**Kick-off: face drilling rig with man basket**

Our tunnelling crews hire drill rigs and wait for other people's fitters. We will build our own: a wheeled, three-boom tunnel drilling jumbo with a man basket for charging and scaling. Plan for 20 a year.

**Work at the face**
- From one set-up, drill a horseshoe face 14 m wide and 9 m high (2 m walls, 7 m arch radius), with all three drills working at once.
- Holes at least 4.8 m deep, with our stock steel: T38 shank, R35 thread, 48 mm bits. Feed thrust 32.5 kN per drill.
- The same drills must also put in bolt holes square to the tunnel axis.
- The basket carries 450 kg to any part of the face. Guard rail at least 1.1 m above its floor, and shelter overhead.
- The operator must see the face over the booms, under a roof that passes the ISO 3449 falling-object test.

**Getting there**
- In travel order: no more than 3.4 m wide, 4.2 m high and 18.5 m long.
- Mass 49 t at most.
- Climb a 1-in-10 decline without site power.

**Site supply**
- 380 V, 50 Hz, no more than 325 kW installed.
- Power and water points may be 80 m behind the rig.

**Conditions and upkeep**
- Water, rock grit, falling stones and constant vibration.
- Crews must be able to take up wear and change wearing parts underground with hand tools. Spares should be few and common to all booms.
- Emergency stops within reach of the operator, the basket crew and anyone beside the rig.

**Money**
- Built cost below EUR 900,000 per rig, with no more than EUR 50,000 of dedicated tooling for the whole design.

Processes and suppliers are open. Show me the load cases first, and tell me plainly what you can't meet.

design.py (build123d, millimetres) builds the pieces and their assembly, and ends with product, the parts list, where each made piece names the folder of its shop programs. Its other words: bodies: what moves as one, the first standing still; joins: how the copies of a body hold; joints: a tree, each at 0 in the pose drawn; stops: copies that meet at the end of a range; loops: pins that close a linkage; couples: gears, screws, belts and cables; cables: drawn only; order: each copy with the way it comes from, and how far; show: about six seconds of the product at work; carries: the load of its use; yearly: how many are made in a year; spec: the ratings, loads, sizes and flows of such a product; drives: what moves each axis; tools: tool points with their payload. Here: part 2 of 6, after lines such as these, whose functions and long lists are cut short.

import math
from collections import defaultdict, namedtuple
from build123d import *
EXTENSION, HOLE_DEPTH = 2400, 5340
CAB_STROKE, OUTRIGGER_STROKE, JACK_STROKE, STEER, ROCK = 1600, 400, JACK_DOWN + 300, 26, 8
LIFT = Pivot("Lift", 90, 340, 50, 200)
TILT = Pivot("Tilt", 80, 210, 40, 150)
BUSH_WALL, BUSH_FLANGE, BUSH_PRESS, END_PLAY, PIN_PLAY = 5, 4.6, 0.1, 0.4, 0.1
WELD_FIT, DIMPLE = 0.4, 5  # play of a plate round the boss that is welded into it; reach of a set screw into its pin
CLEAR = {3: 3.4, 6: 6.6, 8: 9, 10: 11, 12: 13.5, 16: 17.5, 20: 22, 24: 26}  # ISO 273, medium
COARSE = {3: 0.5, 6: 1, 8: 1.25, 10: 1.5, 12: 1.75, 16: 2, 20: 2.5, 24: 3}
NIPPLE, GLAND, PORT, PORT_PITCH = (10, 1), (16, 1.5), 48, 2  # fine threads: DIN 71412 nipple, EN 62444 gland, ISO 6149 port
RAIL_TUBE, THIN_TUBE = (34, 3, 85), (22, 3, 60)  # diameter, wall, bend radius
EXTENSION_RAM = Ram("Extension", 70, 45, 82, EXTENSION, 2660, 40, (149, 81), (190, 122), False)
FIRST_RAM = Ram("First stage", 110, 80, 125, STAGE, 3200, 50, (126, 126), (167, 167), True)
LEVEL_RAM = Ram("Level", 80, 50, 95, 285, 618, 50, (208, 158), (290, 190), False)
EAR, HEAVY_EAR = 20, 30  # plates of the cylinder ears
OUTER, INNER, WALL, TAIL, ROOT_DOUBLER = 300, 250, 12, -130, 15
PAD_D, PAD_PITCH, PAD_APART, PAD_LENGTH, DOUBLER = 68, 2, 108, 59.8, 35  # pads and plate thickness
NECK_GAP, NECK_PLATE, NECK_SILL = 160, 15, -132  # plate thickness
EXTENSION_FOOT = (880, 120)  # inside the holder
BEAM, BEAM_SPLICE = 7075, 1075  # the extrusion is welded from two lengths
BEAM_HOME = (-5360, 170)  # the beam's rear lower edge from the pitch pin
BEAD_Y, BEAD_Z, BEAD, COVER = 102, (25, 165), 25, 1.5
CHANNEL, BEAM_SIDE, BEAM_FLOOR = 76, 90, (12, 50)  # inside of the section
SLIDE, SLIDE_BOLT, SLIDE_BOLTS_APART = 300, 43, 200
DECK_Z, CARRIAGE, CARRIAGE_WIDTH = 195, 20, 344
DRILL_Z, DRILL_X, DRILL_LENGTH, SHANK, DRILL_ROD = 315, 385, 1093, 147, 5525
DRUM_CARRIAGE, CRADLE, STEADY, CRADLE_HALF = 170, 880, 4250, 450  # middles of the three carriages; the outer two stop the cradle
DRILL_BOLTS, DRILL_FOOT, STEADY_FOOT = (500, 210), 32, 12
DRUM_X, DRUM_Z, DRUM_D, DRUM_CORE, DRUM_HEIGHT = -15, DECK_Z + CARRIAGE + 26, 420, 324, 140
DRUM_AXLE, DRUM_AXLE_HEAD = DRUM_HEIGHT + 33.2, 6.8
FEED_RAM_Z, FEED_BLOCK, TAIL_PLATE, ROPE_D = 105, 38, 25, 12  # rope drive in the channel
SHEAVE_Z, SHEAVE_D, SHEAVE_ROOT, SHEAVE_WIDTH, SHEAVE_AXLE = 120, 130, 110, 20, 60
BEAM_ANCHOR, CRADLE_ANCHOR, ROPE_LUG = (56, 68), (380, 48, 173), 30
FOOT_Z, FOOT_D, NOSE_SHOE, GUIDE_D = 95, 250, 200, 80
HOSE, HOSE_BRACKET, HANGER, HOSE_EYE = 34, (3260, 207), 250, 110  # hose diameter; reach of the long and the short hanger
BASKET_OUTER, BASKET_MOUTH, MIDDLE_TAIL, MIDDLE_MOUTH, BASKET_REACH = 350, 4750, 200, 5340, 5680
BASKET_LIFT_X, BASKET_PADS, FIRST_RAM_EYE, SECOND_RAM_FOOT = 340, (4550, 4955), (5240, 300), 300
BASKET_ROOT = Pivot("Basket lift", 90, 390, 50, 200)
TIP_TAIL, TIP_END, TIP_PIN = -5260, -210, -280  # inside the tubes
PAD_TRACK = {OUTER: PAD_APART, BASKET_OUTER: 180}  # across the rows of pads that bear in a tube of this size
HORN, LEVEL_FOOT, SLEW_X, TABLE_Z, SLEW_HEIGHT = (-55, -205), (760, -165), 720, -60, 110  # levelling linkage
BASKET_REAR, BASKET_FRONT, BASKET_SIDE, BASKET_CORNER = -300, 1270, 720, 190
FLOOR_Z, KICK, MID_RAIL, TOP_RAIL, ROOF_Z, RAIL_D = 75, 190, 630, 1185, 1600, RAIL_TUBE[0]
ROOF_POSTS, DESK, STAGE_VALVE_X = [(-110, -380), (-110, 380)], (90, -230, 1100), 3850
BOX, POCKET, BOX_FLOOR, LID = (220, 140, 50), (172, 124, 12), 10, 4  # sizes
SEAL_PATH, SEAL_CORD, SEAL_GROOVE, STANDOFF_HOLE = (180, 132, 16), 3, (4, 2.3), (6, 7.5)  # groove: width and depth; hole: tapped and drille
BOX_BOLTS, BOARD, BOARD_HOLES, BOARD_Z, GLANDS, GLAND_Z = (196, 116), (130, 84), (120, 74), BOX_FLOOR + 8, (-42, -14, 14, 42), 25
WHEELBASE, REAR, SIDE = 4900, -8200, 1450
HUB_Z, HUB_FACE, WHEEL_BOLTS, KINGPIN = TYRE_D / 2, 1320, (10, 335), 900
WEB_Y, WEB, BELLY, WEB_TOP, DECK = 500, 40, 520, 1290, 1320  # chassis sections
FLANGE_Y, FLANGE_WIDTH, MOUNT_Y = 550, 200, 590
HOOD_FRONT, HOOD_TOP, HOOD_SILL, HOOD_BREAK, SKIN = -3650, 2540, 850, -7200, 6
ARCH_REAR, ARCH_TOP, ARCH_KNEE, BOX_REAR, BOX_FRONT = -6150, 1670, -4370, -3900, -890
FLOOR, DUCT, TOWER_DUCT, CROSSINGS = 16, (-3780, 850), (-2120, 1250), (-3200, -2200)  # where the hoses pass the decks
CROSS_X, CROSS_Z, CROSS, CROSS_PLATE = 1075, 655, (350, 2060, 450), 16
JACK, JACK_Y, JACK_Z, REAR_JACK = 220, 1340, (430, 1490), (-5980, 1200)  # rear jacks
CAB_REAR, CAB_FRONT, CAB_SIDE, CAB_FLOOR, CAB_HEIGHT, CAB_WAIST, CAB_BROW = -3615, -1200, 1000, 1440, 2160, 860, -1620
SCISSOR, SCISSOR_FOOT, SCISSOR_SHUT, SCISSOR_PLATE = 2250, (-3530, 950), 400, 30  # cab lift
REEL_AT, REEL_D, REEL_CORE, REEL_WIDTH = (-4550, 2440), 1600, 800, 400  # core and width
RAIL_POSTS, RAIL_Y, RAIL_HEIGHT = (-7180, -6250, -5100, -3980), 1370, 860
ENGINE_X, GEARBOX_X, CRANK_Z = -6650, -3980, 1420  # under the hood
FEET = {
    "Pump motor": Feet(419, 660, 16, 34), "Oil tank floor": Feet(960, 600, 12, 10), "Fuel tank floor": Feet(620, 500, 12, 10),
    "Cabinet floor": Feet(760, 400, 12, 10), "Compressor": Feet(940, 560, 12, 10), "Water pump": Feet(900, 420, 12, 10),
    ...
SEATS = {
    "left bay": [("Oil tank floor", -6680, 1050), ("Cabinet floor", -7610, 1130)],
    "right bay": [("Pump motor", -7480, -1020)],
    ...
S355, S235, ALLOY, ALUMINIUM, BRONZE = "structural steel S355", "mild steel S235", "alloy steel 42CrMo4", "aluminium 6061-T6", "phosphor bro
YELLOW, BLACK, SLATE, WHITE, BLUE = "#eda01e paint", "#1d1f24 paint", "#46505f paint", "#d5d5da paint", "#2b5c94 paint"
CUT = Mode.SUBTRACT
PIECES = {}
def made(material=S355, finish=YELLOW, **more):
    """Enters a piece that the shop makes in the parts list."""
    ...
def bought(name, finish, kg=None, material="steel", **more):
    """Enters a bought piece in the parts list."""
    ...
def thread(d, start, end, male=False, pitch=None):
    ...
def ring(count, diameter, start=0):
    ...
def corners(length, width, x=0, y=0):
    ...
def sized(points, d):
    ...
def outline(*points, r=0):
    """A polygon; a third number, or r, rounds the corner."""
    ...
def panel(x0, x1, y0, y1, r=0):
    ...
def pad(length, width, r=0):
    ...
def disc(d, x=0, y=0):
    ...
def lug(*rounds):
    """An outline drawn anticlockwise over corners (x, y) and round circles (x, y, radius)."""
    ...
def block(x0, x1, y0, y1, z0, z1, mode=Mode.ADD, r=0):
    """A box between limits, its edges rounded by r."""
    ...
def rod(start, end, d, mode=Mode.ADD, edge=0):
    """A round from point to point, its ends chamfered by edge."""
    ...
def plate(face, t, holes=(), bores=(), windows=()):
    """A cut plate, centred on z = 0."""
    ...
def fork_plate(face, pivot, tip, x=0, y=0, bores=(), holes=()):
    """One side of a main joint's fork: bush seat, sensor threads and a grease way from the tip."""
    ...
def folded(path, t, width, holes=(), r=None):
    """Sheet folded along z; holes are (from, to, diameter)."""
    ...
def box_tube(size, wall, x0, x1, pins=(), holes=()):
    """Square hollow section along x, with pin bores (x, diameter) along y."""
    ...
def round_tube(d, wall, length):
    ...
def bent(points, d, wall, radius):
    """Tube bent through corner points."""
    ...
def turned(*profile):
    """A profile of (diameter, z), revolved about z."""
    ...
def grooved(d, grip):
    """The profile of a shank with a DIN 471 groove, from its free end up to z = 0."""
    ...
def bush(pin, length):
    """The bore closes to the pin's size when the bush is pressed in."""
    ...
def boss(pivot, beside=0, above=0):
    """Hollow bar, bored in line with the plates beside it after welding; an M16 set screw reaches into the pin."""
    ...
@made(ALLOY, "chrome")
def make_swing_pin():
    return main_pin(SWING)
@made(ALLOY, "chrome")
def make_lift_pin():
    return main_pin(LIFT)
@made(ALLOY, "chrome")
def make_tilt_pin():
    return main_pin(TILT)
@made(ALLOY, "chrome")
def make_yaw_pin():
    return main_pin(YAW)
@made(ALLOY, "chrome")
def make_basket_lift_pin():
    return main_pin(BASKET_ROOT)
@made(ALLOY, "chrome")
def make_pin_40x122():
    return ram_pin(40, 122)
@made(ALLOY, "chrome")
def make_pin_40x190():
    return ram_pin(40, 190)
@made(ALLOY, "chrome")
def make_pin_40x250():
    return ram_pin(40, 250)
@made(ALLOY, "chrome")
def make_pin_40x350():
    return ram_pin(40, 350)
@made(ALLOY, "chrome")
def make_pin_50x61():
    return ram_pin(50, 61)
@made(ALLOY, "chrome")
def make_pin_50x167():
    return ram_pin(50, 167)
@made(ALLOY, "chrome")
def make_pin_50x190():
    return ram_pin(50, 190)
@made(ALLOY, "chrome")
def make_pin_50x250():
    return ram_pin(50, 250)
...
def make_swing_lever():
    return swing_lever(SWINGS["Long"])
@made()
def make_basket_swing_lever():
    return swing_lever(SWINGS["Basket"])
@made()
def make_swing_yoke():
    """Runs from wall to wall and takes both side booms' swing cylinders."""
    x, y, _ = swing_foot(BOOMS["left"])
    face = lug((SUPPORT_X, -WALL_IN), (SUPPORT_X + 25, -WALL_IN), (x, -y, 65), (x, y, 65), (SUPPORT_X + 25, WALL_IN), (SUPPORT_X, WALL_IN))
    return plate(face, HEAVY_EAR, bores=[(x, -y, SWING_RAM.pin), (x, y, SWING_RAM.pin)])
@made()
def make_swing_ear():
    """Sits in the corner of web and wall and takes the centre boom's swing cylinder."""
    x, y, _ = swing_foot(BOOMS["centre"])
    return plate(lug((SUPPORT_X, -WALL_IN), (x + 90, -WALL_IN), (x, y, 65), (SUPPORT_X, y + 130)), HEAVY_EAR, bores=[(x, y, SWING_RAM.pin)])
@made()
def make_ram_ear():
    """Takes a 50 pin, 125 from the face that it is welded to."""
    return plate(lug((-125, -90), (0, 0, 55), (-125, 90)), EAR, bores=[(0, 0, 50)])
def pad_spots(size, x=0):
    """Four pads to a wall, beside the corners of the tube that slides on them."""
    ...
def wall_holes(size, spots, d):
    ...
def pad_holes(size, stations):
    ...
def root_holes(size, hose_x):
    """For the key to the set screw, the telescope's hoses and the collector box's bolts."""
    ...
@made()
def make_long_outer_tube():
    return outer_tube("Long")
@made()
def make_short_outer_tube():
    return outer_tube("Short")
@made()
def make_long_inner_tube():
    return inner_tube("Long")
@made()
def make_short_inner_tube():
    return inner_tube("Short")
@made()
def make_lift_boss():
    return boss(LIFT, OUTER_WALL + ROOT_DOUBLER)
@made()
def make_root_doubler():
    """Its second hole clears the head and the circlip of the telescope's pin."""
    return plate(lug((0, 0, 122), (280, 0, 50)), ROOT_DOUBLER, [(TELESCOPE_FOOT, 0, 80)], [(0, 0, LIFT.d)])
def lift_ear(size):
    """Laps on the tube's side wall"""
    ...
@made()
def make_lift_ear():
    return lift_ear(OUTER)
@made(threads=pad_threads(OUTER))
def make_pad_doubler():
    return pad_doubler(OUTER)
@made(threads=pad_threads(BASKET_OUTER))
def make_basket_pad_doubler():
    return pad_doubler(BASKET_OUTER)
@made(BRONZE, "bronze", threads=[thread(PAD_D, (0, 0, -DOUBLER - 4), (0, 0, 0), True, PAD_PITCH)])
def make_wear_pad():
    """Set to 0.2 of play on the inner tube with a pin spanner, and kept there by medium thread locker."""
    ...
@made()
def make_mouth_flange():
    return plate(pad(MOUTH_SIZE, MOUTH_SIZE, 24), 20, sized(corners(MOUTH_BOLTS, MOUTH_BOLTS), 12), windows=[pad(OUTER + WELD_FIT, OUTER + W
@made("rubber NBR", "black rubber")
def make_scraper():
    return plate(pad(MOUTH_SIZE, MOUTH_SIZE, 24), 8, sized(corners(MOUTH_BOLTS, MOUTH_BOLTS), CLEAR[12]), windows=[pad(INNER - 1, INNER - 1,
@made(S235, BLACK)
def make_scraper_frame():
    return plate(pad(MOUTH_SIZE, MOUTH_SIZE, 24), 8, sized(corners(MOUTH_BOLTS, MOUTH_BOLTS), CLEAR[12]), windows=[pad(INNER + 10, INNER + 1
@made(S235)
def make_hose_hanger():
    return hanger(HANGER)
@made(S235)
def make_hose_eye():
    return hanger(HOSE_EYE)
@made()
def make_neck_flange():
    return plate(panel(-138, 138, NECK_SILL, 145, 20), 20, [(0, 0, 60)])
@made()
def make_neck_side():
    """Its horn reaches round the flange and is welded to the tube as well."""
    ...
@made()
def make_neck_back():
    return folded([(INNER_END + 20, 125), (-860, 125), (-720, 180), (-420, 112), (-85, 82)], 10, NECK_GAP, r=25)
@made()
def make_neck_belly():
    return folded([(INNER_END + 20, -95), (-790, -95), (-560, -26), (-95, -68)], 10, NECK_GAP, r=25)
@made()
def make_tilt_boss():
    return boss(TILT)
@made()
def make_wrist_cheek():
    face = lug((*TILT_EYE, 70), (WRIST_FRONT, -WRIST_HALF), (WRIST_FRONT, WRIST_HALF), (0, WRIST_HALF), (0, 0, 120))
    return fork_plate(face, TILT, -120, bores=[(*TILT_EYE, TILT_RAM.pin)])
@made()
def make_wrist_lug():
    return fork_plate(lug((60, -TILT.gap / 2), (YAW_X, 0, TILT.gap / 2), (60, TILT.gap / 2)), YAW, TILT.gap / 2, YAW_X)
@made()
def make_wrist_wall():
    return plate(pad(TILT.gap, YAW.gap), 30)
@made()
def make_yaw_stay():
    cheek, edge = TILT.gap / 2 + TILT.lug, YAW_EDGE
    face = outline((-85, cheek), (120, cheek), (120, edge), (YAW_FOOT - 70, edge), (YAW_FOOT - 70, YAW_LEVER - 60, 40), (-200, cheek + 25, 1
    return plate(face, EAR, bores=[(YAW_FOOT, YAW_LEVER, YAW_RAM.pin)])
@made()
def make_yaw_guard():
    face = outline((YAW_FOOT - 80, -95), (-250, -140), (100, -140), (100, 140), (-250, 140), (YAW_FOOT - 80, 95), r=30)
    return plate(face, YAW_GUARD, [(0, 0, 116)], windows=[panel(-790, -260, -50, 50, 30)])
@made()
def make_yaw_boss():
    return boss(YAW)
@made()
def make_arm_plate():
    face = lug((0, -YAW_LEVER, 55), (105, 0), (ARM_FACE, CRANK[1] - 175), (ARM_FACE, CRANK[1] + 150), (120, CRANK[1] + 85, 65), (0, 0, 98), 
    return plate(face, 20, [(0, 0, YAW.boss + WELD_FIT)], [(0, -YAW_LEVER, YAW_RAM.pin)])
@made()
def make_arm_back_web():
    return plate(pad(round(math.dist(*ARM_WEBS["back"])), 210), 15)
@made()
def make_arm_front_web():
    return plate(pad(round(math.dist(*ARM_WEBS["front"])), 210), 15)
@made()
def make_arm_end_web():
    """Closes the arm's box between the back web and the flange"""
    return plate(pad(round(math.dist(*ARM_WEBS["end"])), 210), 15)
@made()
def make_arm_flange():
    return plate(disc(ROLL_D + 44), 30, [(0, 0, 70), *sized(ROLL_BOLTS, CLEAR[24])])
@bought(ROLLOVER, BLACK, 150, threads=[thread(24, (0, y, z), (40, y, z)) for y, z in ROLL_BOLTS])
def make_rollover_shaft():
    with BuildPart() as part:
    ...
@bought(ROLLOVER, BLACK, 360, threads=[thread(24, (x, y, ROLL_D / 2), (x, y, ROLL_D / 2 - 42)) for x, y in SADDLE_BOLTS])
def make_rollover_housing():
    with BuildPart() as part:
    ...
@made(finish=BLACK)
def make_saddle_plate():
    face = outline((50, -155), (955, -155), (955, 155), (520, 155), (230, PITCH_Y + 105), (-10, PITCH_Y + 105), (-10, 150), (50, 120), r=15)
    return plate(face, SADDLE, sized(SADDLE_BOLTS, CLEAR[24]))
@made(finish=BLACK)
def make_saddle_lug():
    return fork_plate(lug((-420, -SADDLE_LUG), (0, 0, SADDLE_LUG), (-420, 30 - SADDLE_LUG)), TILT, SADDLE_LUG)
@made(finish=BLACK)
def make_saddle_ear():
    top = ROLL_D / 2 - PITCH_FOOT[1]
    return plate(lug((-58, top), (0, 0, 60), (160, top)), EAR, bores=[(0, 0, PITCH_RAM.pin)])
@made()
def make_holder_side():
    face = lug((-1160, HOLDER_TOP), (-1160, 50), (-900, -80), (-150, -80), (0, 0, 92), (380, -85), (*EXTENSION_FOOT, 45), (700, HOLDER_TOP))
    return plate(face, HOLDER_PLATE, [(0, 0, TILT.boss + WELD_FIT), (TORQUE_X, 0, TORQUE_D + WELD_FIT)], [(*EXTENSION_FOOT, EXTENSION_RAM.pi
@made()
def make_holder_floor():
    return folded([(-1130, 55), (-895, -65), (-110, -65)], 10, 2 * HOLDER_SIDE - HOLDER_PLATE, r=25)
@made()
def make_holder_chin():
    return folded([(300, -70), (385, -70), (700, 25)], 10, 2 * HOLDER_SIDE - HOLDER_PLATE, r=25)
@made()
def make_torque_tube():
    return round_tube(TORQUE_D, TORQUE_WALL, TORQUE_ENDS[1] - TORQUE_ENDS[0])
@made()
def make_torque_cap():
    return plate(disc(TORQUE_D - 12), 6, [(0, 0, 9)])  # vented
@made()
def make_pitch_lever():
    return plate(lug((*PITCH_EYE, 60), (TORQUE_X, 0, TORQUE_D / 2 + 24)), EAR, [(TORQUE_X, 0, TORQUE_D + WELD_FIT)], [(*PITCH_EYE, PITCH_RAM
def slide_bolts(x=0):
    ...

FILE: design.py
@made()
def make_holder_ledge():
    return plate(panel(-SLIDE / 2 - 20, SLIDE / 2 + 20, 70, CARRIAGE_WIDTH / 2 + 4, 10), 20, sized([p for p in slide_bolts() if p[1] > 0], CLEAR[12]))


VALVE_BOLTS = [(-85, 0), (85, 0)]
HOSE_GUARD = [(-480, 95, 100), (-480, 255, 100), (-480, 255, 500), (720, 255, 500), (720, 255, 100), (720, 95, 100)]


@made(S235)
def make_hose_guard():
    return bent(HOSE_GUARD, *THIN_TUBE)


@made()
def make_valve_pad():
    return plate(pad(220, 110, 10), 20, sized(VALVE_BOLTS, 12))


@bought("hydraulic manifold with four solenoid selector valves and CAN node, 24 V 2 A, 250 bar", "aluminium", 9)
def make_valve_manifold():
    with BuildPart() as part:
        block(-105, 105, -50, 50, 0, 10)
        block(-65, 65, -60, 60, 10, 130, r=4)
        for x, y in corners(64, 60):
            rod((x, y, 130), (x, y, 180), 38, edge=3)
        for x, y in VALVE_BOLTS:
            rod((x, y, 0), (x, y, 10), CLEAR[12], CUT)
    return part.part


# ================================================================ feed
BEADS = [(s * BEAD_Y, z) for s in (-1, 1) for z in BEAD_Z]


def beam_section():
    """The extrusion's outline and its two chambers: a channel with a diamond bead at each corner."""
    def bead(z):
        y, neck, land = BEAD_Y, BEAD - BEAD_Y + BEAM_SIDE, 2
        tip = BEAD - land
        return [(BEAM_SIDE, z - neck), (y - land, z - tip), (y + land, z - tip), (y + tip, z - land), (y + tip, z + land),
                (y + land, z + tip), (y - land, z + tip), (BEAM_SIDE, z + neck)]
    low, high = BEAM_FLOOR
    half = [*bead(BEAD_Z[0]), *bead(BEAD_Z[1])]
    half += [(CHANNEL, half[-1][1]), (CHANNEL, high)]
    chambers = [[(s * 5, low + 10), (s * 72, low + 10), (s * 72, high - 8), (s * 5, high - 8)] for s in (-1, 1)]
    return half + [(-y, z) for y, z in half[::-1]], chambers


def feed_beam(x0, x1, end):
    edge, chambers = beam_section()
    with BuildPart() as part:
        with BuildSketch(Plane.YZ.offset(x0)):
            add(outline(*edge))
            for chamber in chambers:
                add(outline(*chamber), mode=CUT)
        extrude(amount=x1 - x0)
        for y, z in BEADS:  # M12 for the end plate
            rod((end - 36, y, z), (end + 36, y, z), 12, CUT)
            rod((end - 42, y, z), (end + 42, y, z), 10.2, CUT)
    return part.part


@made(ALUMINIUM, "#77797c paint")
def make_feed_beam():
    return feed_beam(BEAM_SPLICE, BEAM, BEAM)


@made(ALUMINIUM, "#77797c paint")
def make_feed_beam_tail():
    return feed_beam(0, BEAM_SPLICE, 0)


@made("stainless steel 304", "stainless steel")
def make_rail_cover():
    # Wraps a bead; three lengths make one run
    tip = BEAD + (COVER / 2 + 0.1) * math.sqrt(2)
    return folded([(-9, 9 - tip), (0, -tip), (tip, 0), (0, tip), (-9, tip - 9)], COVER, BEAM // 3)


@made(ALUMINIUM, "aluminium")
def make_beam_ear():
    top = BEAM_HOME[1] + BEAM_FLOOR[0] - EXTENSION_FOOT[1]
    return plate(lug((-220, top), (0, 0, 42), (60, top)), EAR, bores=[(0, 0, EXTENSION_RAM.pin)])


@made(ALUMINIUM, "aluminium")
def make_hose_bracket():
    y, top = HOSE_BRACKET[1], DRUM_Z + DRUM_HEIGHT
    face = outline((BEAM_SIDE, 80), (y + 31, 80, 30), (y + 31, top + 25, 20), (y - 31, top + 25, 20), (y - 31, 110, 5), (BEAM_SIDE, 110))
    return plate(face, 12, [(y, 150, 40)], windows=[panel(y - 19, y + 19, DRUM_Z - 3, top + 3, 12)])


VEE = BEAD + (COVER + 0.3) * math.sqrt(2)  # 0.2 of play on the rail cover
SLIDE_SECTION = [(4, -30), (58, -30), (58, 30), (4, 30), (4, VEE - 4), (VEE, 0), (4, 4 - VEE)]
HOLDER_SECTION = [(4, -50), (70, -50), (70, 30), (58, 30), (58, -30), (4, -30)]


@made("acetal (POM)", "#d9b420 plastic")
def make_slide():
    with BuildPart() as part:
        with BuildSketch(Plane.YZ):
            Polygon(*SLIDE_SECTION, align=None)
        extrude(amount=SLIDE / 2, both=True)
        for x in (-SLIDE_BOLTS_APART / 2, SLIDE_BOLTS_APART / 2):
            rod((x, SLIDE_BOLT, -30), (x, SLIDE_BOLT, 30), 12.5, CUT)
    return part.part


@made(ALUMINIUM, "aluminium")
def make_slide_holder():
    with BuildPart() as part:
        with BuildSketch(Plane.YZ):
            Polygon(*HOLDER_SECTION, align=None)
        extrude(amount=SLIDE / 2, both=True)
        for x in (-SLIDE_BOLTS_APART / 2, SLIDE_BOLTS_APART / 2):
            rod((x, SLIDE_BOLT, -50), (x, SLIDE_BOLT, -30), 12, CUT)
    return part.part


@made()
def make_tail_plate():
    holes = [*sized(BEADS, CLEAR[12]), *sized([(0, FEED_RAM_Z), BEAM_ANCHOR], CLEAR[20]), *[(y, SHEAVE_Z + 5, 40) for y in (-55, 55)]]
    return plate(panel(-130, 130, -4, 192, 20), TAIL_PLATE, holes)


@made()
def make_nose_plate():
    face = lug((-122, 0, 15), (122, 0, 15), (110, 178, 20), (60, 225), (0, DRILL_Z, 68), (-60, 225), (-110, 178, 20))
    return plate(face, 20, [*sized(BEADS, CLEAR[12]), (-BEAM_ANCHOR[0], BEAM_ANCHOR[1], CLEAR[20])], [(0, DRILL_Z, GUIDE_D)])


@made(S235)
def make_nose_shoe():
    return folded([(-132, 105), (-132, -8), (132, -8), (132, 105)], 5, NOSE_SHOE)


@made()
def make_foot_stem():
    return round_tube(70, 15, 70)


@made()
def make_foot_disc():
    return plate(disc(FOOT_D - 20), 20, [(0, 0, 20)])


@bought("rubber buffer 250 x 55 with M20 stud", "#3a3d45 rubber", 4, "rubber", threads=[thread(20, (0, 0, -20), (0, 0, 0), True)])
def make_nose_foot():
    return turned((0, -20), (20, -20), (20, 0), (FOOT_D, 0), (FOOT_D, 40), (FOOT_D - 10, 50), (FOOT_D - 30, 55), (0, 55))


def guide_bush(d):
    """A wearing part, kept in its plate by a circlip."""
    shank = grooved(GUIDE_D, 20)
    end = shank[0][1]
    return turned((d + 4, end), *shank, (116, 0), (116, 12), (110, 15), (d + 4, 15), (d, 13), (d, end + 2))


@made("acetal (POM)", "black plastic")
def make_nose_guide():
    return guide_bush(41)


@made("acetal (POM)", "black plastic")
def make_steady_guide():
    return guide_bush(58)  # the coupling passes through it


def carriage(x0, x1, holes):
    return plate(panel(x0, x1, -CARRIAGE_WIDTH / 2, CARRIAGE_WIDTH / 2, 15), CARRIAGE, holes)


RAM_BOLTS, STEADY_BOLTS, CRADLE_SLIDES = [(-90, 0), (-40, 0)], [(40, -100), (40, 100)], (-300, 300)


@made(ALUMINIUM, "aluminium")
def make_drum_carriage():
    return carriage(-260, CRADLE - CRADLE_HALF - DRUM_CARRIAGE,
        [*sized(slide_bolts(), CLEAR[12]), *sized(RAM_BOLTS, CLEAR[16]), (DRUM_X - DRUM_CARRIAGE, 0, 20)])


@made(ALUMINIUM, "aluminium")
def make_steady_carriage():
    return carriage(CRADLE + CRADLE_HALF + HOLE_DEPTH / 2 - STEADY, SLIDE / 2,
        [*sized(slide_bolts(), CLEAR[12]), *sized(RAM_BOLTS, CLEAR[16]), *sized(STEADY_BOLTS, 12)])


@made(ALUMINIUM, "aluminium")
def make_drill_cradle():
    slides = [p for x in CRADLE_SLIDES for p in slide_bolts(x)]
    return carriage(-CRADLE_HALF, CRADLE_HALF, [*sized(slides, CLEAR[12]), *sized(corners(*DRILL_BOLTS), 16)])


@made(ALUMINIUM, "aluminium")
def make_rope_lug():
    face = outline((-70, 148, 10), (70, 148, 10), (70, DECK_Z), (-70, DECK_Z))
    return plate(face, ROPE_LUG, [(*CRADLE_ANCHOR[1:], CLEAR[20])])


STUD = (-50, 60, 180)  # free end, end of the thread, end of the sleeve


@bought("swaged stud terminal M20 for 12 mm wire rope", "stainless steel", 0.5, "stainless steel", threads=[thread(20, (0, 0, STUD[0]), (0, 0, STUD[1]), True)])
def make_rope_stud():
    return turned((0, STUD[0]), (20, STUD[0]), (20, STUD[1]), (18, STUD[1] + 5), (18, STUD[2]), (0, STUD[2]))


@made()
def make_steady_foot():
    return plate(pad(90, 240, 10), STEADY_FOOT, sized([(0, y) for _, y in STEADY_BOLTS], CLEAR[12]))


@made()
def make_steady_ring():
    foot = DECK_Z + CARRIAGE + STEADY_FOOT - DRILL_Z
    return plate(lug((-70, foot), (70, foot), (0, 0, 68)), 20, bores=[(0, 0, GUIDE_D)])


@made(S235, BLACK)
def make_drum_cheek():
    return plate(disc(DRUM_D), 6, sized(ring(6, 200), 70), [(0, 0, 50)])


@made(S235, BLACK)
def make_drum_core():
    return round_tube(DRUM_CORE, 5, DRUM_HEIGHT)


@made(BRONZE, "bronze")
def make_drum_axle():
    d, length, head = 50 - PIN_PLAY, DRUM_AXLE, DRUM_AXLE_HEAD
    return turned((23, -length), (d - 2, -length), (d, 1 - length), (d, 0), (70, 0), (70, head - 1), (68, head), (23, head),
                  (22, head - 0.5), (22, 0.5 - length))


@made("acetal (POM)", "black plastic")
def make_drum_washer():
    return plate(disc(100), 20, [(0, 0, 50.5)])


FEED_RAM = "hydraulic feed cylinder 63/45 x 2670, ported through the rod, with sheave axles and stroke transducer, 210 bar"
SHEAVES = [(DRUM_CARRIAGE + 30, -1), (STEADY + 30, 1)]  # x and side
RAM_THREADS = [x + dx for x in (DRUM_CARRIAGE, STEADY) for dx, _ in RAM_BOLTS]


@bought(FEED_RAM, BLACK, 62, threads=[thread(16, (x, 0, DECK_Z), (x, 0, DECK_Z - 35)) for x in RAM_THREADS])
def make_feed_barrel():
    with BuildPart() as part:
        rod((60, 0, FEED_RAM_Z), (STEADY, 0, FEED_RAM_Z), 74)
        for x in (DRUM_CARRIAGE, STEADY):
            block(x - 115, x + 80, -FEED_BLOCK, FEED_BLOCK, FEED_RAM_Z - 40, DECK_Z)
        rod((50, 0, FEED_RAM_Z), (260, 0, FEED_RAM_Z), 45.2, CUT)
        rod((260, 0, FEED_RAM_Z), (310 + HOLE_DEPTH / 2, 0, FEED_RAM_Z), 63, CUT)
        for x in RAM_THREADS:
            rod((x, 0, DECK_Z), (x, 0, DECK_Z - 35), 16, CUT)
        for x, s in SHEAVES:
            stub = grooved(SHEAVE_AXLE, SHEAVE_WIDTH)
            add(Location((x, s * FEED_BLOCK, SHEAVE_Z), (90 * s, 0, 0)) * turned((0, stub[0][1]), *stub, (0, 0)))
    return part.part


@bought(FEED_RAM, "chrome", 30, threads=[thread(20, (0, 0, FEED_RAM_Z), (40, 0, FEED_RAM_Z))])
def make_feed_rod():
    piston = 260 + HOLE_DEPTH / 2
    with BuildPart() as part:
        rod((0, 0, FEED_RAM_Z), (piston, 0, FEED_RAM_Z), 45)
        rod((piston, 0, FEED_RAM_Z), (piston + 50, 0, FEED_RAM_Z), 62.8)
        rod((0, 0, FEED_RAM_Z), (40, 0, FEED_RAM_Z), 20, CUT)
    return part.part


@made(BRONZE, "bronze")
def make_sheave():
    d, width, cheek = SHEAVE_AXLE, SHEAVE_WIDTH, (SHEAVE_WIDTH - ROPE_D - 1) / 2  # the groove's floor is flat
    return turned((d + 1, 0), (SHEAVE_D, 0), (SHEAVE_D, cheek), (SHEAVE_ROOT, cheek), (SHEAVE_ROOT, width - cheek), (SHEAVE_D, width - cheek),
                  (SHEAVE_D, width), (d + 1, width), (d, width - 0.5), (d, 0.5))


ROCK_DRILL = "hydraulic rock drill 31.9 kW, 63 to 72 Hz, with geared rotation motor 671 N m and T38 shank"


@bought(ROCK_DRILL, "#4a4a48 paint", 209)
def make_rock_drill():
    """x runs from the back head along the drill line."""
    sole, feet = DECK_Z + CARRIAGE - DRILL_Z, corners(*DRILL_BOLTS, CRADLE - DRILL_X)
    with BuildPart() as part:
        rod((0, 0, 0), (110, 0, 0), 90, edge=6)  # back head
        block(100, 200, -78, 78, -78, 78, r=18)
        block(190, 660, -68, 68, sole, 66, r=20)  # cylinder and intermediate part
        block(650, 850, -84, 84, -85, 125, r=30)  # gear housing
        rod((840, 0, 0), (930, 0, 0), 156, edge=10)
        rod((920, 0, 0), (DRILL_LENGTH, 0, 0), 128, edge=10)  # front head with flushing
        rod((430, 0, 105), (660, 0, 105), 96, edge=6)  # orbital motor
        block(330, 440, -52, 52, 50, 158, r=10)
        for s in (-1, 1):
            rod((480, s * 60, -20), (480, s * 122, -20), 132, edge=16)  # accumulators
            rod((70, s * 62, 58), (880, s * 62, 58), 26)  # side bolts
            rod((860, s * 62, 58), (905, s * 62, 58), 40, edge=3)
        for x in {x for x, _ in feet}:
            block(x - 30, x + 30, -126, 126, sole, sole + DRILL_FOOT)
        for x, y in feet:
            rod((x, y, sole), (x, y, sole + DRILL_FOOT), CLEAR[16], CUT)
        with Locations(Location((260, 0, 86), (90, 0, 0))):
            Torus(22, 6)  # lifting eye
        rod((820, 0, 0), (DRILL_LENGTH, 0, 0), 45.2, CUT)
        rod((819.8, 0, 0), (900.2, 0, 0), 64.4, CUT)
    return part.part


T38, R35 = 15.6, 12.7


@bought(ROCK_DRILL, "blackened steel", 6, threads=[thread(38, (DRILL_LENGTH + SHANK - 95, 0, 0), (DRILL_LENGTH + SHANK, 0, 0), True, T38)])
def make_shank():
    with BuildPart() as part:
        rod((820, 0, 0), (900, 0, 0), 64)  # splines in the driver
        rod((900, 0, 0), (DRILL_LENGTH + SHANK - 100, 0, 0), 45)
        rod((DRILL_LENGTH, 0, 0), (DRILL_LENGTH + SHANK, 0, 0), 38)
    return part.part


@bought("coupling sleeve T38, 55 x 190", "blackened steel", 1.8, threads=[thread(38, (0, 0, 0), (0, 0, 190), pitch=T38)])
def make_coupling():
    return round_tube(55, 8.5, 190)


@bought("drifter rod T38-R39-R35, 5525 long", "blackened steel", 45,
        threads=[thread(38, (0, 0, 0), (0, 0, 95), True, T38), thread(35, (0, 0, DRILL_ROD - 35), (0, 0, DRILL_ROD), True, R35)])
def make_drill_rod():
    return turned((14, 0), (38, 0), (38, 100), (39, 100), (39, DRILL_ROD - 40), (35, DRILL_ROD - 40), (35, DRILL_ROD), (14, DRILL_ROD))


@bought("carbide button bit 48, R35", "#b08d3c paint", 0.8, threads=[thread(35, (0, 0, -35), (0, 0, 0), pitch=R35)])
def make_drill_bit():
    with BuildPart() as part:
        add(turned((35, -35), (44, -35), (44, 30), (48, 55), (38, 64), (8, 64), (8, 0), (35, 0)))
        for x, y in ring(6, 26):
            rod((x, y, 60), (x, y, 69), 9, edge=3)
    return part.part


# ================================================================ sensor collector
@made(ALUMINIUM, "black anodised aluminium")
def make_collector_box():
    length, width, height = BOX
    with BuildPart() as part:
        with BuildSketch():
            Rectangle(length, width)
        extrude(amount=height)
        with BuildSketch(Plane.XY.offset(BOX_FLOOR)):
            RectangleRounded(*POCKET)
        extrude(amount=height, mode=CUT)
        with BuildSketch(Plane.XY.offset(height)):
            for grow, mode in ((SEAL_GROOVE[0], Mode.ADD), (-SEAL_GROOVE[0], CUT)):
                RectangleRounded(SEAL_PATH[0] + grow, SEAL_PATH[1] + grow, SEAL_PATH[2] + grow / 2, mode=mode)
        extrude(amount=-SEAL_GROOVE[1], mode=CUT)
        for x, y in corners(*BOX_BOLTS):
            rod((x, y, 0), (x, y, height), CLEAR[6], CUT)
        for x, y in corners(*BOARD_HOLES):
            for d, depth in zip((3, 3 - COARSE[3]), STANDOFF_HOLE):
                rod((x, y, BOX_FLOOR), (x, y, BOX_FLOOR - depth), d, CUT)
        for x in GLANDS:
            rod((x, 0, GLAND_Z), (x, width, GLAND_Z), GLAND[0], CUT)
    return part.part


@bought("O-ring 186 x 3, NBR 70, as laid in its groove", "black rubber", material="rubber NBR")
def make_lid_seal():
    with BuildPart() as part:
        with BuildSketch(Plane.YZ):
            with Locations((-SEAL_PATH[1] / 2, 0)):
                Circle(SEAL_CORD / 2)
        sweep(path=pad(*SEAL_PATH).wire())
    return part.part


@made("aluminium 5052-H32", "black anodised aluminium")
def make_collector_lid():
    return plate(pad(*BOX[:2], 3), LID, sized(corners(*BOX_BOLTS), CLEAR[6]))


@made("FR4", "green")
def make_collector_board():
    with BuildPart() as part:
        with BuildSketch():
            Rectangle(*BOARD)
            with Locations(*corners(*BOARD_HOLES)):
                Circle(1.6, mode=CUT)
        extrude(amount=1.6)
    return part.part


@bought("hexagon standoff M3 x 8, male and female", "brass", 0.002, "brass",
        threads=[thread(3, (0, 0, -5), (0, 0, 0), True), thread(3, (0, 0, 8), (0, 0, 2))])
def make_standoff():
    with BuildPart() as part:
        with BuildSketch():
            RegularPolygon(2.75, 6, major_radius=False)
        extrude(amount=BOARD_Z - BOX_FLOOR)
        rod((0, 0, -5), (0, 0, 0), 3)
        rod((0, 0, 2), (0, 0, 8), 3, CUT)
    return part.part


PIECES["Board screw"] = {"bought": "ISO4762 M3x6"}
PIECES["Cable gland"] = {"bought": "GLAND M16"}


def make_board_screw():
    with BuildPart() as part:
        add(turned((0, -6), (3, -6), (3, 0), (5.5, 0), (5.5, 3), (0, 3)))
        with BuildSketch(Plane.XY.offset(3)):
            RegularPolygon(1.25, 6, major_radius=False)
        extrude(amount=-1.6, mode=CUT)
    return part.part


def make_cable_gland():
    with BuildPart() as part:
        add(turned((0, -8), (16, -8), (16, 0), (15.2, 0), (15.2, 5.5), (21.2, 5.5), (21.2, 19), (15.2, 25), (0, 25)))
        with BuildSketch():
            RegularPolygon(9.5, 6, major_radius=False)
        extrude(amount=3.5)
        rod((0, 0, -8), (0, 0, 25), 10, CUT)
    return part.part


# ================================================================ basket boom
def button_holes(size, spots):
    return wall_holes(size, spots, 40)


BUTTONS = (pad_spots(BASKET_OUTER, MIDDLE_TAIL + 240), [(TIP_TAIL + 100, s * PAD_TRACK[OUTER] / 2) for s in (-1, 1)])


@made()
def make_basket_outer_tube():
    return box_tube(BASKET_OUTER, WALL, TAIL, BASKET_MOUTH, [(0, LIFT.d)], [*root_holes(BASKET_OUTER, 145), *pad_holes(BASKET_OUTER, BASKET_PADS[:1])])


@made()
def make_basket_middle_tube():
    return box_tube(OUTER, WALL, MIDDLE_TAIL, MIDDLE_MOUTH, [(SECOND_RAM_FOOT, 50)], [*pad_holes(OUTER, BASKET_PADS[1:]), *button_holes(OUTER, BUTTONS[0])])


@made()
def make_basket_inner_tube():
    return box_tube(INNER, 10, TIP_TAIL, TIP_END, [(TIP_PIN, 50)], button_holes(INNER, BUTTONS[1]))


@made()
def make_basket_lift_boss():
    return boss(BASKET_ROOT, WALL + ROOT_DOUBLER)


@made()
def make_basket_lift_ear():
    return lift_ear(BASKET_OUTER)


@made(BRONZE, "bronze")
def make_tail_pad():
    return turned((0, -9), (38, -9), (39.7, -8), (39.7, 0), (PAD_D, 0), (PAD_D, 10.6), (PAD_D - 4, 12.6), (0, 12.6))


@made()
def make_stage_ear():
    foot = OUTER / 2 - FIRST_RAM_EYE[1]
    return plate(lug((foot, -85), (0, 0, 55), (foot, 85)), EAR, bores=[(0, 0, FIRST_RAM.pin)])


@made(S235)
def make_pad_guard():
    return folded([(-130, 0), (-130, -170), (130, -170), (130, 0)], 8, 300)


@made()
def make_tip_side():
    back = TIP_END + 20
    return plate(lug((back, -125), (*HORN, 52), (0, 0, 95), (back, 135)), NECK_PLATE, [(0, 0, TILT.boss + WELD_FIT)], [(*HORN, LEVEL_RAM.pin)])


@made()
def make_level_cheek():
    top = TABLE_Z - 20
    face = lug((0, 0, 110), (170, -215), (*LEVEL_FOOT, 60), (SLEW_X + 170, top), (260, top))
    return fork_plate(face, TILT, -110, bores=[(*LEVEL_FOOT, LEVEL_RAM.pin)])


SLEW_LOW, SLEW_HIGH = corners(100, 340), corners(280, 120)


@made()
def make_slew_table():
    return plate(pad(400, 400, 60), 20, [(0, 0, 90), *sized(SLEW_LOW, CLEAR[16])])


SLEW_DRIVE = "worm slewing drive 12 inch, 78 : 1, with hydraulic motor, 3 kN m"


@bought(SLEW_DRIVE, BLACK, 45, threads=[thread(16, (x, y, 0), (x, y, 30)) for x, y in SLEW_LOW])
def make_slew_housing():
    with BuildPart() as part:
        add(turned((100, 0), (400, 0), (400, 75), (390, 85), (330.2, 85), (330.2, 70.2), (360.4, 70.2), (360.4, 40), (100, 40)))
        rod((-150, 245, 48), (130, 245, 48), 100, edge=6)  # worm
        block(-100, 100, 185, 240, 10, 80)
        rod((130, 245, 48), (320, 245, 48), 92, edge=8)  # motor
        for x, y in SLEW_LOW:
            rod((x, y, 0), (x, y, 30), 16, CUT)
    return part.part


@bought(SLEW_DRIVE, BLACK, 25, threads=[thread(16, (x, y, SLEW_HEIGHT), (x, y, SLEW_HEIGHT - 30)) for x, y in SLEW_HIGH])
def make_slew_ring():
    with BuildPart() as part:
        add(turned((230, 40.1), (360, 40.1), (360, 70), (330, 70), (330, 86), (370, 86), (370, SLEW_HEIGHT), (230, SLEW_HEIGHT)))
        for x, y in SLEW_HIGH:
            rod((x, y, SLEW_HEIGHT), (x, y, SLEW_HEIGHT - 30), 16, CUT)
    return part.part


# ================================================================ basket
JOIST, JOIST_Y, POST, POST_TOP, FLOOR_SHEET = 60, 170, 30, TOP_RAIL + 12, 5


def basket_edge(inset):
    """The basket's plan from its right rear corner, round the front."""
    rear, front, side, cut = BASKET_REAR + inset, BASKET_FRONT - inset, BASKET_SIDE - inset, BASKET_CORNER - inset * (2 - math.sqrt(2))
    return [(rear, -side), (front - cut, -side), (front, cut - side), (front, side - cut), (front - cut, side), (rear, side)]


@made()
def make_basket_hub():
    return plate(pad(400, 440, 30), 15, [(0, 0, 90), *sized(SLEW_HIGH, CLEAR[16])])


@made()
def make_basket_joist():
    return box_tube(JOIST, 5, BASKET_REAR, BASKET_FRONT)


@made()
def make_basket_bearer():
    return box_tube(JOIST, 5, JOIST_Y + JOIST / 2, BASKET_SIDE)


@made(S235)
def make_basket_floor():
    grating = [panel(x, x + 280, y, y + 28, 6) for x in (290, 600) for y in (*range(-124, 120, 44), *range(220, 640, 44))]
    return plate(outline(*basket_edge(0), r=8), FLOOR_SHEET, [(0, 0, 90), *sized(SLEW_HIGH, 48)], windows=grating)


@made(S235)
def make_kick_plate():
    edge = basket_edge(-1.5)
    return folded([(edge[0][0], 0), *edge[:3], (edge[2][0], 0)], 3, KICK)


@made()
def make_basket_post():
    return box_tube(POST, 3, FLOOR_Z + FLOOR_SHEET, POST_TOP)


def tube_plug(section):
    """section gives the tube's outline, set in by so much."""
    with BuildPart() as part:
        extrude(section(0), amount=4, dir=(0, 0, 1))
        fillet(part.faces().sort_by(Axis.Z)[-1].edges(), 1.6)
        extrude(section(4), amount=13, dir=(0, 0, -1))
        for z in (-3, -6, -9, -12):
            extrude(Pos(0, 0, z) * section(2.7), amount=1, dir=(0, 0, 1))
    return part.part


@bought("soft ribbed plug for tube 30 x 30 x 3", "black rubber", material="TPE")
def make_post_plug():
    return tube_plug(lambda inset: pad(POST - 2 * inset, POST - 2 * inset, 6 - inset))


@bought("soft ribbed plug for tube dia. 22 x 3", "black rubber", material="TPE")
def make_rail_plug():
    return tube_plug(lambda inset: disc(THIN_TUBE[0] - 2 * inset))


POST_INSET = POST / 2
TOP_EDGE, MID_EDGE = (basket_edge(POST_INSET - (POST + d) / 2) for d in (RAIL_D, THIN_TUBE[0]))
TOP_RAIL_PATH = [(TOP_EDGE[0][0], 0), *TOP_EDGE[:3], (TOP_EDGE[2][0], 0)]  # one half
MID_RAIL_PATH = [(MID_EDGE[0][0], 620), *MID_EDGE[:5], (310, MID_EDGE[4][1])]  # open above the step
ENTRY_POSTS = (330, BASKET_SIDE - POST_INSET), (BASKET_REAR + POST_INSET, 590)
DROP_BAR, DROP_BAR_PLAY = (30, 15), 4  # width and thickness; play on the posts


@made(S235)
def make_top_rail():
    return bent(TOP_RAIL_PATH, *RAIL_TUBE)


@made(S235)
def make_mid_rail():
    return bent(MID_RAIL_PATH, *THIN_TUBE)


@made(S235)
def make_drop_bar():
    """Slides up the entry's posts by hand, and falls back on the mid rail's ends"""
    front, rear = (Vector(at) for at in ENTRY_POSTS)
    span, (width, thick) = front - rear, DROP_BAR
    with BuildPart() as part:
        with BuildSketch():
            with Locations((front + rear) / 2):
                Rectangle(span.length, width, rotation=math.degrees(math.atan2(span.Y, span.X)))
            with Locations(front, rear):
                Circle(POST / 2 + 23)
                RectangleRounded(POST + DROP_BAR_PLAY, POST + DROP_BAR_PLAY, 8, mode=CUT)
        extrude(amount=thick)
    return part.part


@made(S235)
def make_roof_post():
    return box_tube(100, 4, FLOOR_Z + FLOOR_SHEET, ROOF_Z)


@made(S235)
def make_basket_roof():
    return folded([(-420, ROOF_Z - 220), (-235, ROOF_Z + 2), (620, ROOF_Z + 2)], 4, 1100, r=150)


@made(S235)
def make_roof_rib():
    return box_tube(40, 4, ROOF_POSTS[0][0] + 50, 600)


@made(S235)
def make_basket_step():
    return plate(panel(-195, 195, -330, 90, 25), 12, windows=[panel(-140, 140, z, z + 95, 15) for z in (-280, -130)])


@made(S235)
def make_tool_tray():
    return folded([(-100, 230), (-100, 0), (100, 0), (100, 120)], 3, 250)


@made()
def make_panel_shelf():
    return plate(pad(300, 440, 15), 15, sized(corners(200, 380), 12))

def joystick_desk(z):
    """A desk with two joysticks, key rows and a stop button, its underside at z."""
    block(-130, 130, -165, 165, z, z + 130, r=18)
    for y in (-115, 115):
        rod((0, y, z + 125), (0, y, z + 165), 60, edge=12)
        rod((0, y, z + 160), (20, y, z + 270), 38, edge=10)
    for y in (-45, 0, 45):
        block(-90, 40, y - 14, y + 14, z + 125, z + 138)
    rod((85, 0, z + 125), (85, 0, z + 160), 40, edge=5)


@bought("basket control panel with two joysticks, stop button and emergency lowering, 24 V CAN", "#b9b4ac paint", 9)
def make_basket_panel():
    with BuildPart() as part:
        block(-120, 120, -208, 208, 0, 10)
        block(-132, 132, -168, 168, 40, 330, r=30)  # drip hood
        block(-140, 122, -158, 158, 135, 300, CUT)
        joystick_desk(5)
        rod((-130, 0, 70), (-155, 0, 70), 22, edge=3)  # cable gland
        for x, y in corners(200, 380):
            rod((x, y, 0), (x, y, 10), CLEAR[12], CUT)
    return part.part


# ================================================================ chassis
WEB_IN, WEB_OUT, FLANGE_OUT, INSIDE = WEB_Y - WEB / 2, WEB_Y + WEB / 2, FLANGE_Y + FLANGE_WIDTH / 2, SIDE - SKIN
WEB_END, CROSS_REAR, AXLE_SEAT = -8100, CROSS_X - CROSS[0] / 2, 800
AXLE_HALF = 100  # half the height of an axle's beam
ROCK_STOP = round(HUB_Z + AXLE_HALF / math.cos(math.radians(ROCK)) + WEB_OUT * math.tan(math.radians(ROCK)), 1)
AXLE_BOLTS, TRUNNION_BOLTS, TRUNNION_X = corners(340, 170), corners(440, 160, 0, 400), 340


def seat_holes(deck):
    return [hole for unit, x, y in SEATS[deck] for hole in sized(corners(FEET[unit].x, FEET[unit].y, x, y), FEET[unit].thread)]


@made(finish=BLACK)
def make_front_web():
    arch = AXLE_SEAT + 30
    face = outline((HOOD_FRONT, BELLY), (-340, BELLY), (-250, arch, 40), (250, arch, 40), (340, BELLY), (CROSS_REAR, BELLY), (CROSS_REAR, 780),
                   (680, 1100), (420, WEB_TOP), (HOOD_FRONT, WEB_TOP))
    return plate(face, WEB, [(x, 760, 150) for x in CROSSINGS])


@made(finish=BLACK)
def make_rear_web():
    face = outline((WEB_END, 750), (-7000, BELLY), (-5560, BELLY), (-5480, ROCK_STOP, 60), (-4380, ROCK_STOP, 60), (-4280, BELLY),
                   (HOOD_FRONT, BELLY), (HOOD_FRONT, WEB_TOP), (WEB_END, WEB_TOP))
    return plate(face, WEB, seat_holes("web"))


@made(finish=BLACK)
def make_front_flange():
    return plate(panel(HOOD_FRONT, 420, FLANGE_OUT - FLANGE_WIDTH, FLANGE_OUT), DECK - WEB_TOP)


@made(finish=BLACK)
def make_rear_flange():
    return plate(panel(WEB_END, HOOD_FRONT, FLANGE_OUT - FLANGE_WIDTH, FLANGE_OUT), DECK - WEB_TOP, [h for h in seat_holes("rails") if h[1] > 0])


@made(finish=BLACK)
def make_belly_flange():
    return plate(panel(-4280, -340, WEB_Y - FLANGE_WIDTH / 2, WEB_Y + FLANGE_WIDTH / 2), 30)


def cross_member(top, notch, holes=()):
    face = outline((-WEB_IN, BELLY), (-130, BELLY), (-130, notch, 60), (130, notch, 60), (130, BELLY), (WEB_IN, BELLY), (WEB_IN, top), (-WEB_IN, top))
    return plate(face, 20, holes)


@made(finish=BLACK)
def make_cross_member():
    return cross_member(WEB_TOP, 790, [(y, 1180, 130) for y in (-160, 160)])


@made(finish=BLACK)
def make_low_cross_member():
    return cross_member(SCISSOR_FOOT[1] - 90, 770)


NOSE_MEMBER = 400


def box_plate(x0, x1):
    """Two of them close the frame into a box, which takes the booms' torque to the outriggers."""
    middle = (x0 + x1) / 2
    return plate(panel(x0, x1, -WEB_IN, WEB_IN), 20, windows=[panel(middle - 100, middle + 100, -150, 150, 80)])


@made(finish=BLACK)
def make_long_box_plate():
    return box_plate(CAB_FRONT + 20, NOSE_MEMBER - 10)


@made(finish=BLACK)
def make_short_box_plate():
    return box_plate(NOSE_MEMBER + 10, CROSS_REAR)


@made(finish=BLACK)
def make_axle_bridge():
    return plate(panel(-WEB_IN, WEB_IN, 250, WEB_TOP - HUB_Z), 40, sized(TRUNNION_BOLTS, 24))


@made(finish=BLACK)
def make_trunnion_plate():
    return plate(lug((0, 0, 130), (270, 290), (270, 530), (-270, 530), (-270, 290)), 40, sized(TRUNNION_BOLTS, CLEAR[24]), [(0, 0, 160 + 2 * BUSH_WALL)])


@made(BRONZE, "bronze")
def make_trunnion_bush():
    return bush(160, 39)


@made(finish=BLACK)
def make_axle_seat():
    return plate(pad(430, 260, 20), 30, sized(AXLE_BOLTS, 24))


@made(finish=BLACK)
def make_bumper():
    half = [(INSIDE, 720), (INSIDE, HOOD_SILL + FLOOR), (800, HOOD_SILL + FLOOR), (FLANGE_OUT, DECK)]
    return plate(outline(*half, *[(-y, z) for y, z in half[::-1]]), 30, [(0, 790, 70)])


@made(S235, BLACK)
def make_rear_skirt():
    return plate(outline((WEB_END, 740), (ARCH_REAR, 480), (ARCH_REAR, HOOD_SILL), (WEB_END, HOOD_SILL)), 12)


# ================================================================ side boxes and hood
def deck_plate(x0, x1, y0, deck, hand=1, holes=(), windows=()):
    return plate(panel(x0, x1, y0, INSIDE), FLOOR, [*[(x, hand * y, d) for x, y, d in seat_holes(deck)], *holes], windows=windows)


@made(S235, BLACK)
def make_left_box_floor():
    return deck_plate(BOX_REAR, BOX_FRONT, WEB_OUT, "left box")


@made(S235, BLACK)
def make_right_box_floor():
    return deck_plate(BOX_REAR, BOX_FRONT, WEB_OUT, "right box", -1)


@made(S235, BLACK)
def make_left_bay_floor():
    return deck_plate(WEB_END, ARCH_REAR, WEB_OUT, "left bay")


@made(S235, BLACK)
def make_right_bay_floor():
    return deck_plate(WEB_END, ARCH_REAR, WEB_OUT, "right bay", -1)


@made(S235, BLACK)
def make_arch_deck():
    return deck_plate(ARCH_REAR - 12, HOOD_FRONT - SKIN, FLANGE_OUT - 12, "arch", holes=[(*DUCT, 180)])


LADDER_X = -2780


@made(S235, SLATE)
def make_box_deck():
    return plate(panel(BOX_REAR, BOX_FRONT, FLANGE_OUT, INSIDE), FLOOR, [(*DUCT, 180), (*TOWER_DUCT, 200)],
                 windows=[panel(LADDER_X - 270, LADDER_X + 270, CAB_SIDE - 40, CAB_SIDE + 10, 10)])


def bulkhead(z0, z1):
    return plate(outline((WEB_OUT, z0), (INSIDE, z0), (INSIDE, z1), (FLANGE_OUT, z1), (FLANGE_OUT, WEB_TOP), (WEB_OUT, WEB_TOP)), 12)


@made(S235, SLATE)
def make_box_end():
    return bulkhead(BELLY + FLOOR, DECK - FLOOR)


@made(S235, BLACK)
def make_bay_end():
    return bulkhead(HOOD_SILL + FLOOR, ARCH_TOP)


@made(S235, BLACK)
def make_arch_wall():
    return plate(panel(ARCH_REAR, HOOD_FRONT - SKIN, DECK, ARCH_TOP), 12, [(REAR_JACK[0], 1590, 70)])


@made(S235, BLACK)
def make_arch_splash():
    return folded([(ARCH_KNEE + 10, ARCH_TOP), (ARCH_KNEE + 10, ARCH_TOP - 70), (BOX_REAR + 10, DECK + 70), (BOX_REAR + 10, DECK)], SKIN, INSIDE - FLANGE_OUT)


OPENINGS = {"Hood door": (1560, 660), "Bay door": (800, 680), "Tail door": (700, 1300), "Box door": (1060, 700), "Battery door": (690, 700),
            "Cabinet door": (580, 1120)}
HOOD_DOORS = [("Hood door", -6260, 2110), ("Hood door", -4550, 2110), ("Bay door", -6660, 1270), ("Tail door", -7600, 1580)]
BOX_DOORS = [("Box door", -1600, 910), ("Battery door", -3500, 910)]
LAP, DOOR, LATCH, LATCH_IN, LATCH_THROW, SHORT_LINK, LONG_LINK = 22, 3, (80, 110), 90, 16, 480, 1040
HINGE_OUT, HINGE_Z, DOOR_OPEN = LAP + 10, 9, 90  # from the opening's edge and from the wall to the pin


def opening(door, x, z):
    width, height = OPENINGS[door]
    return panel(x - width / 2, x + width / 2, z - height / 2, z + height / 2, 15)


@made(S235, SLATE)
def make_box_side():
    steps = [panel(LADDER_X - 230, LADDER_X + 230, z, z + 170, 20) for z in (600, 840, 1080)]
    return plate(panel(BOX_REAR, BOX_FRONT, BELLY, DECK), SKIN, windows=[*[opening(*d) for d in BOX_DOORS], *steps])


TAIL_KNEE, REAR_STOP, FRONT_STOP = (-8080, 2400), (-8060, 1400), (-1020, 1550)


@made(S235)
def make_hood_side():
    top = HOOD_TOP - SKIN
    face = outline((REAR, HOOD_SILL), (ARCH_REAR, HOOD_SILL), (ARCH_REAR, ARCH_TOP, 30), (ARCH_KNEE, ARCH_TOP), (ARCH_KNEE, ARCH_TOP - 80),
        (BOX_REAR, DECK + 55),
                   (BOX_REAR, DECK), (HOOD_FRONT, DECK), (HOOD_FRONT, top), (HOOD_BREAK, top), (*TAIL_KNEE, 254))
    return plate(face, SKIN, [(*REAR_STOP, 50 + WELD_FIT)], windows=[opening(*d) for d in HOOD_DOORS])


@made(S235)
def make_button_boss():
    return plate(disc(50), 12, [(0, 0, 12)])


@made(S235)
def make_hood_front():
    return plate(panel(-INSIDE, INSIDE, DECK, HOOD_TOP - SKIN), SKIN)


ROOF_BOLTS, LEDGE_Y = (-7000, -5950, -4800, -3750), INSIDE - 30


@made(S235)
def make_roof_ledge():
    return plate(panel(HOOD_BREAK, HOOD_FRONT - SKIN, -30, 30), 15, [(x, 0, 12) for x in ROOF_BOLTS])


EXHAUST = (ENGINE_X + 560, -330)


@made(S235)
def make_hood_roof():
    bolts = [(x, y, CLEAR[12]) for x in ROOF_BOLTS for y in (-LEDGE_Y, LEDGE_Y)]
    return plate(panel(HOOD_BREAK, HOOD_FRONT, -SIDE, SIDE), SKIN, [*bolts, (*EXHAUST, 150)], windows=[panel(REEL_AT[0] - 880, HOOD_FRONT - 50, -900, 900, 60)])


@made(S235)
def make_roof_bow():
    return box_tube(60, 4, 45 - LEDGE_Y, LEDGE_Y - 45)


TAIL_LEG, TAIL_BOLT_Z, TAIL_BOLTS = (Vector(TAIL_KNEE) + (2, -2), Vector(REAR + 2, HOOD_SILL + 20)), 60, (-1200, -400, 400, 1200)
TAIL_RAKE = Pos(TAIL_LEG[1].X, 0, TAIL_LEG[1].Y) * Rot(0, (TAIL_LEG[0] - TAIL_LEG[1]).get_angle(Vector(0, 1)), 0)


@made(S235)
def make_tail_ledge():
    return plate(pad(2 * INSIDE, 60), 16, [(y, 0, 12) for y in TAIL_BOLTS])


@made(S235)
def make_tail_cover():
    knee, foot = TAIL_LEG
    with BuildPart() as part:
        add(folded([(HOOD_BREAK - 0.4, HOOD_TOP - 4), knee, foot], 4, 2 * INSIDE - 4, r=250))
        with BuildSketch(Plane(foot, x_dir=knee - foot, z_dir=(knee - foot).cross(Vector(0, 0, 1)))):
            with Locations((910, 0)), GridLocations(80, 390, 9, 3):
                RectangleRounded(45, 340, 10)  # radiator grille
            with Locations(*[(TAIL_BOLT_Z, y) for y in TAIL_BOLTS]):
                Circle(CLEAR[12] / 2)
        extrude(amount=4, both=True, mode=CUT)
    return part.part


DECK_RAIL = [(RAIL_POSTS[0], 0), (RAIL_POSTS[0], RAIL_HEIGHT), (RAIL_POSTS[-1], RAIL_HEIGHT), (RAIL_POSTS[-1], 0)]
FRONT_RAIL = [(-190, 0), (-190, 570), (190, 570), (190, 0)]


@made(S235)
def make_deck_rail():
    return bent(DECK_RAIL, *RAIL_TUBE)


@made(S235)
def make_front_rail():
    return bent(FRONT_RAIL, *RAIL_TUBE)


@made(S235)
def make_rail_post():
    return box_tube(RAIL_D, 3, 0, RAIL_HEIGHT - RAIL_D / 2)


@made(S235)
def make_rail_foot():
    return plate(disc(84), 20, [(0, 0, RAIL_D + WELD_FIT)])


@made(S235)
def make_post_foot():
    return plate(pad(80, 80, 10), 20, windows=[pad(RAIL_D + WELD_FIT, RAIL_D + WELD_FIT, 6)])


@made(S235)
def make_knee_rail():
    return box_tube(20, 2, RAIL_POSTS[0] - 15, RAIL_POSTS[-1] + 15)


Fittings = namedtuple("Fittings", "way latches hinges")  # way: from the hinges to the latches


def door_fittings(door):
    width, height = OPENINGS[door]
    if door == "Hood door":
        return Fittings((0, -1), *[[(s * LONG_LINK / 2, z) for s in (-1, 1)] for z in (LATCH_IN - height / 2, height / 2 + HINGE_OUT)])
    link = LONG_LINK if door == "Tail door" else SHORT_LINK
    return Fittings((1, 0), [(width / 2 - LATCH_IN, s * link / 2) for s in (-1, 1)], [(-width / 2 - HINGE_OUT, s * height / 3) for s in (-1, 1)])


FITTINGS = {door: door_fittings(door) for door in OPENINGS}


def latch_holes(door):
    a, b = LATCH if FITTINGS[door].way[0] else LATCH[::-1]
    return [panel(x - a / 2, x + a / 2, z - b / 2, z + b / 2, 2) for x, z in FITTINGS[door].latches]
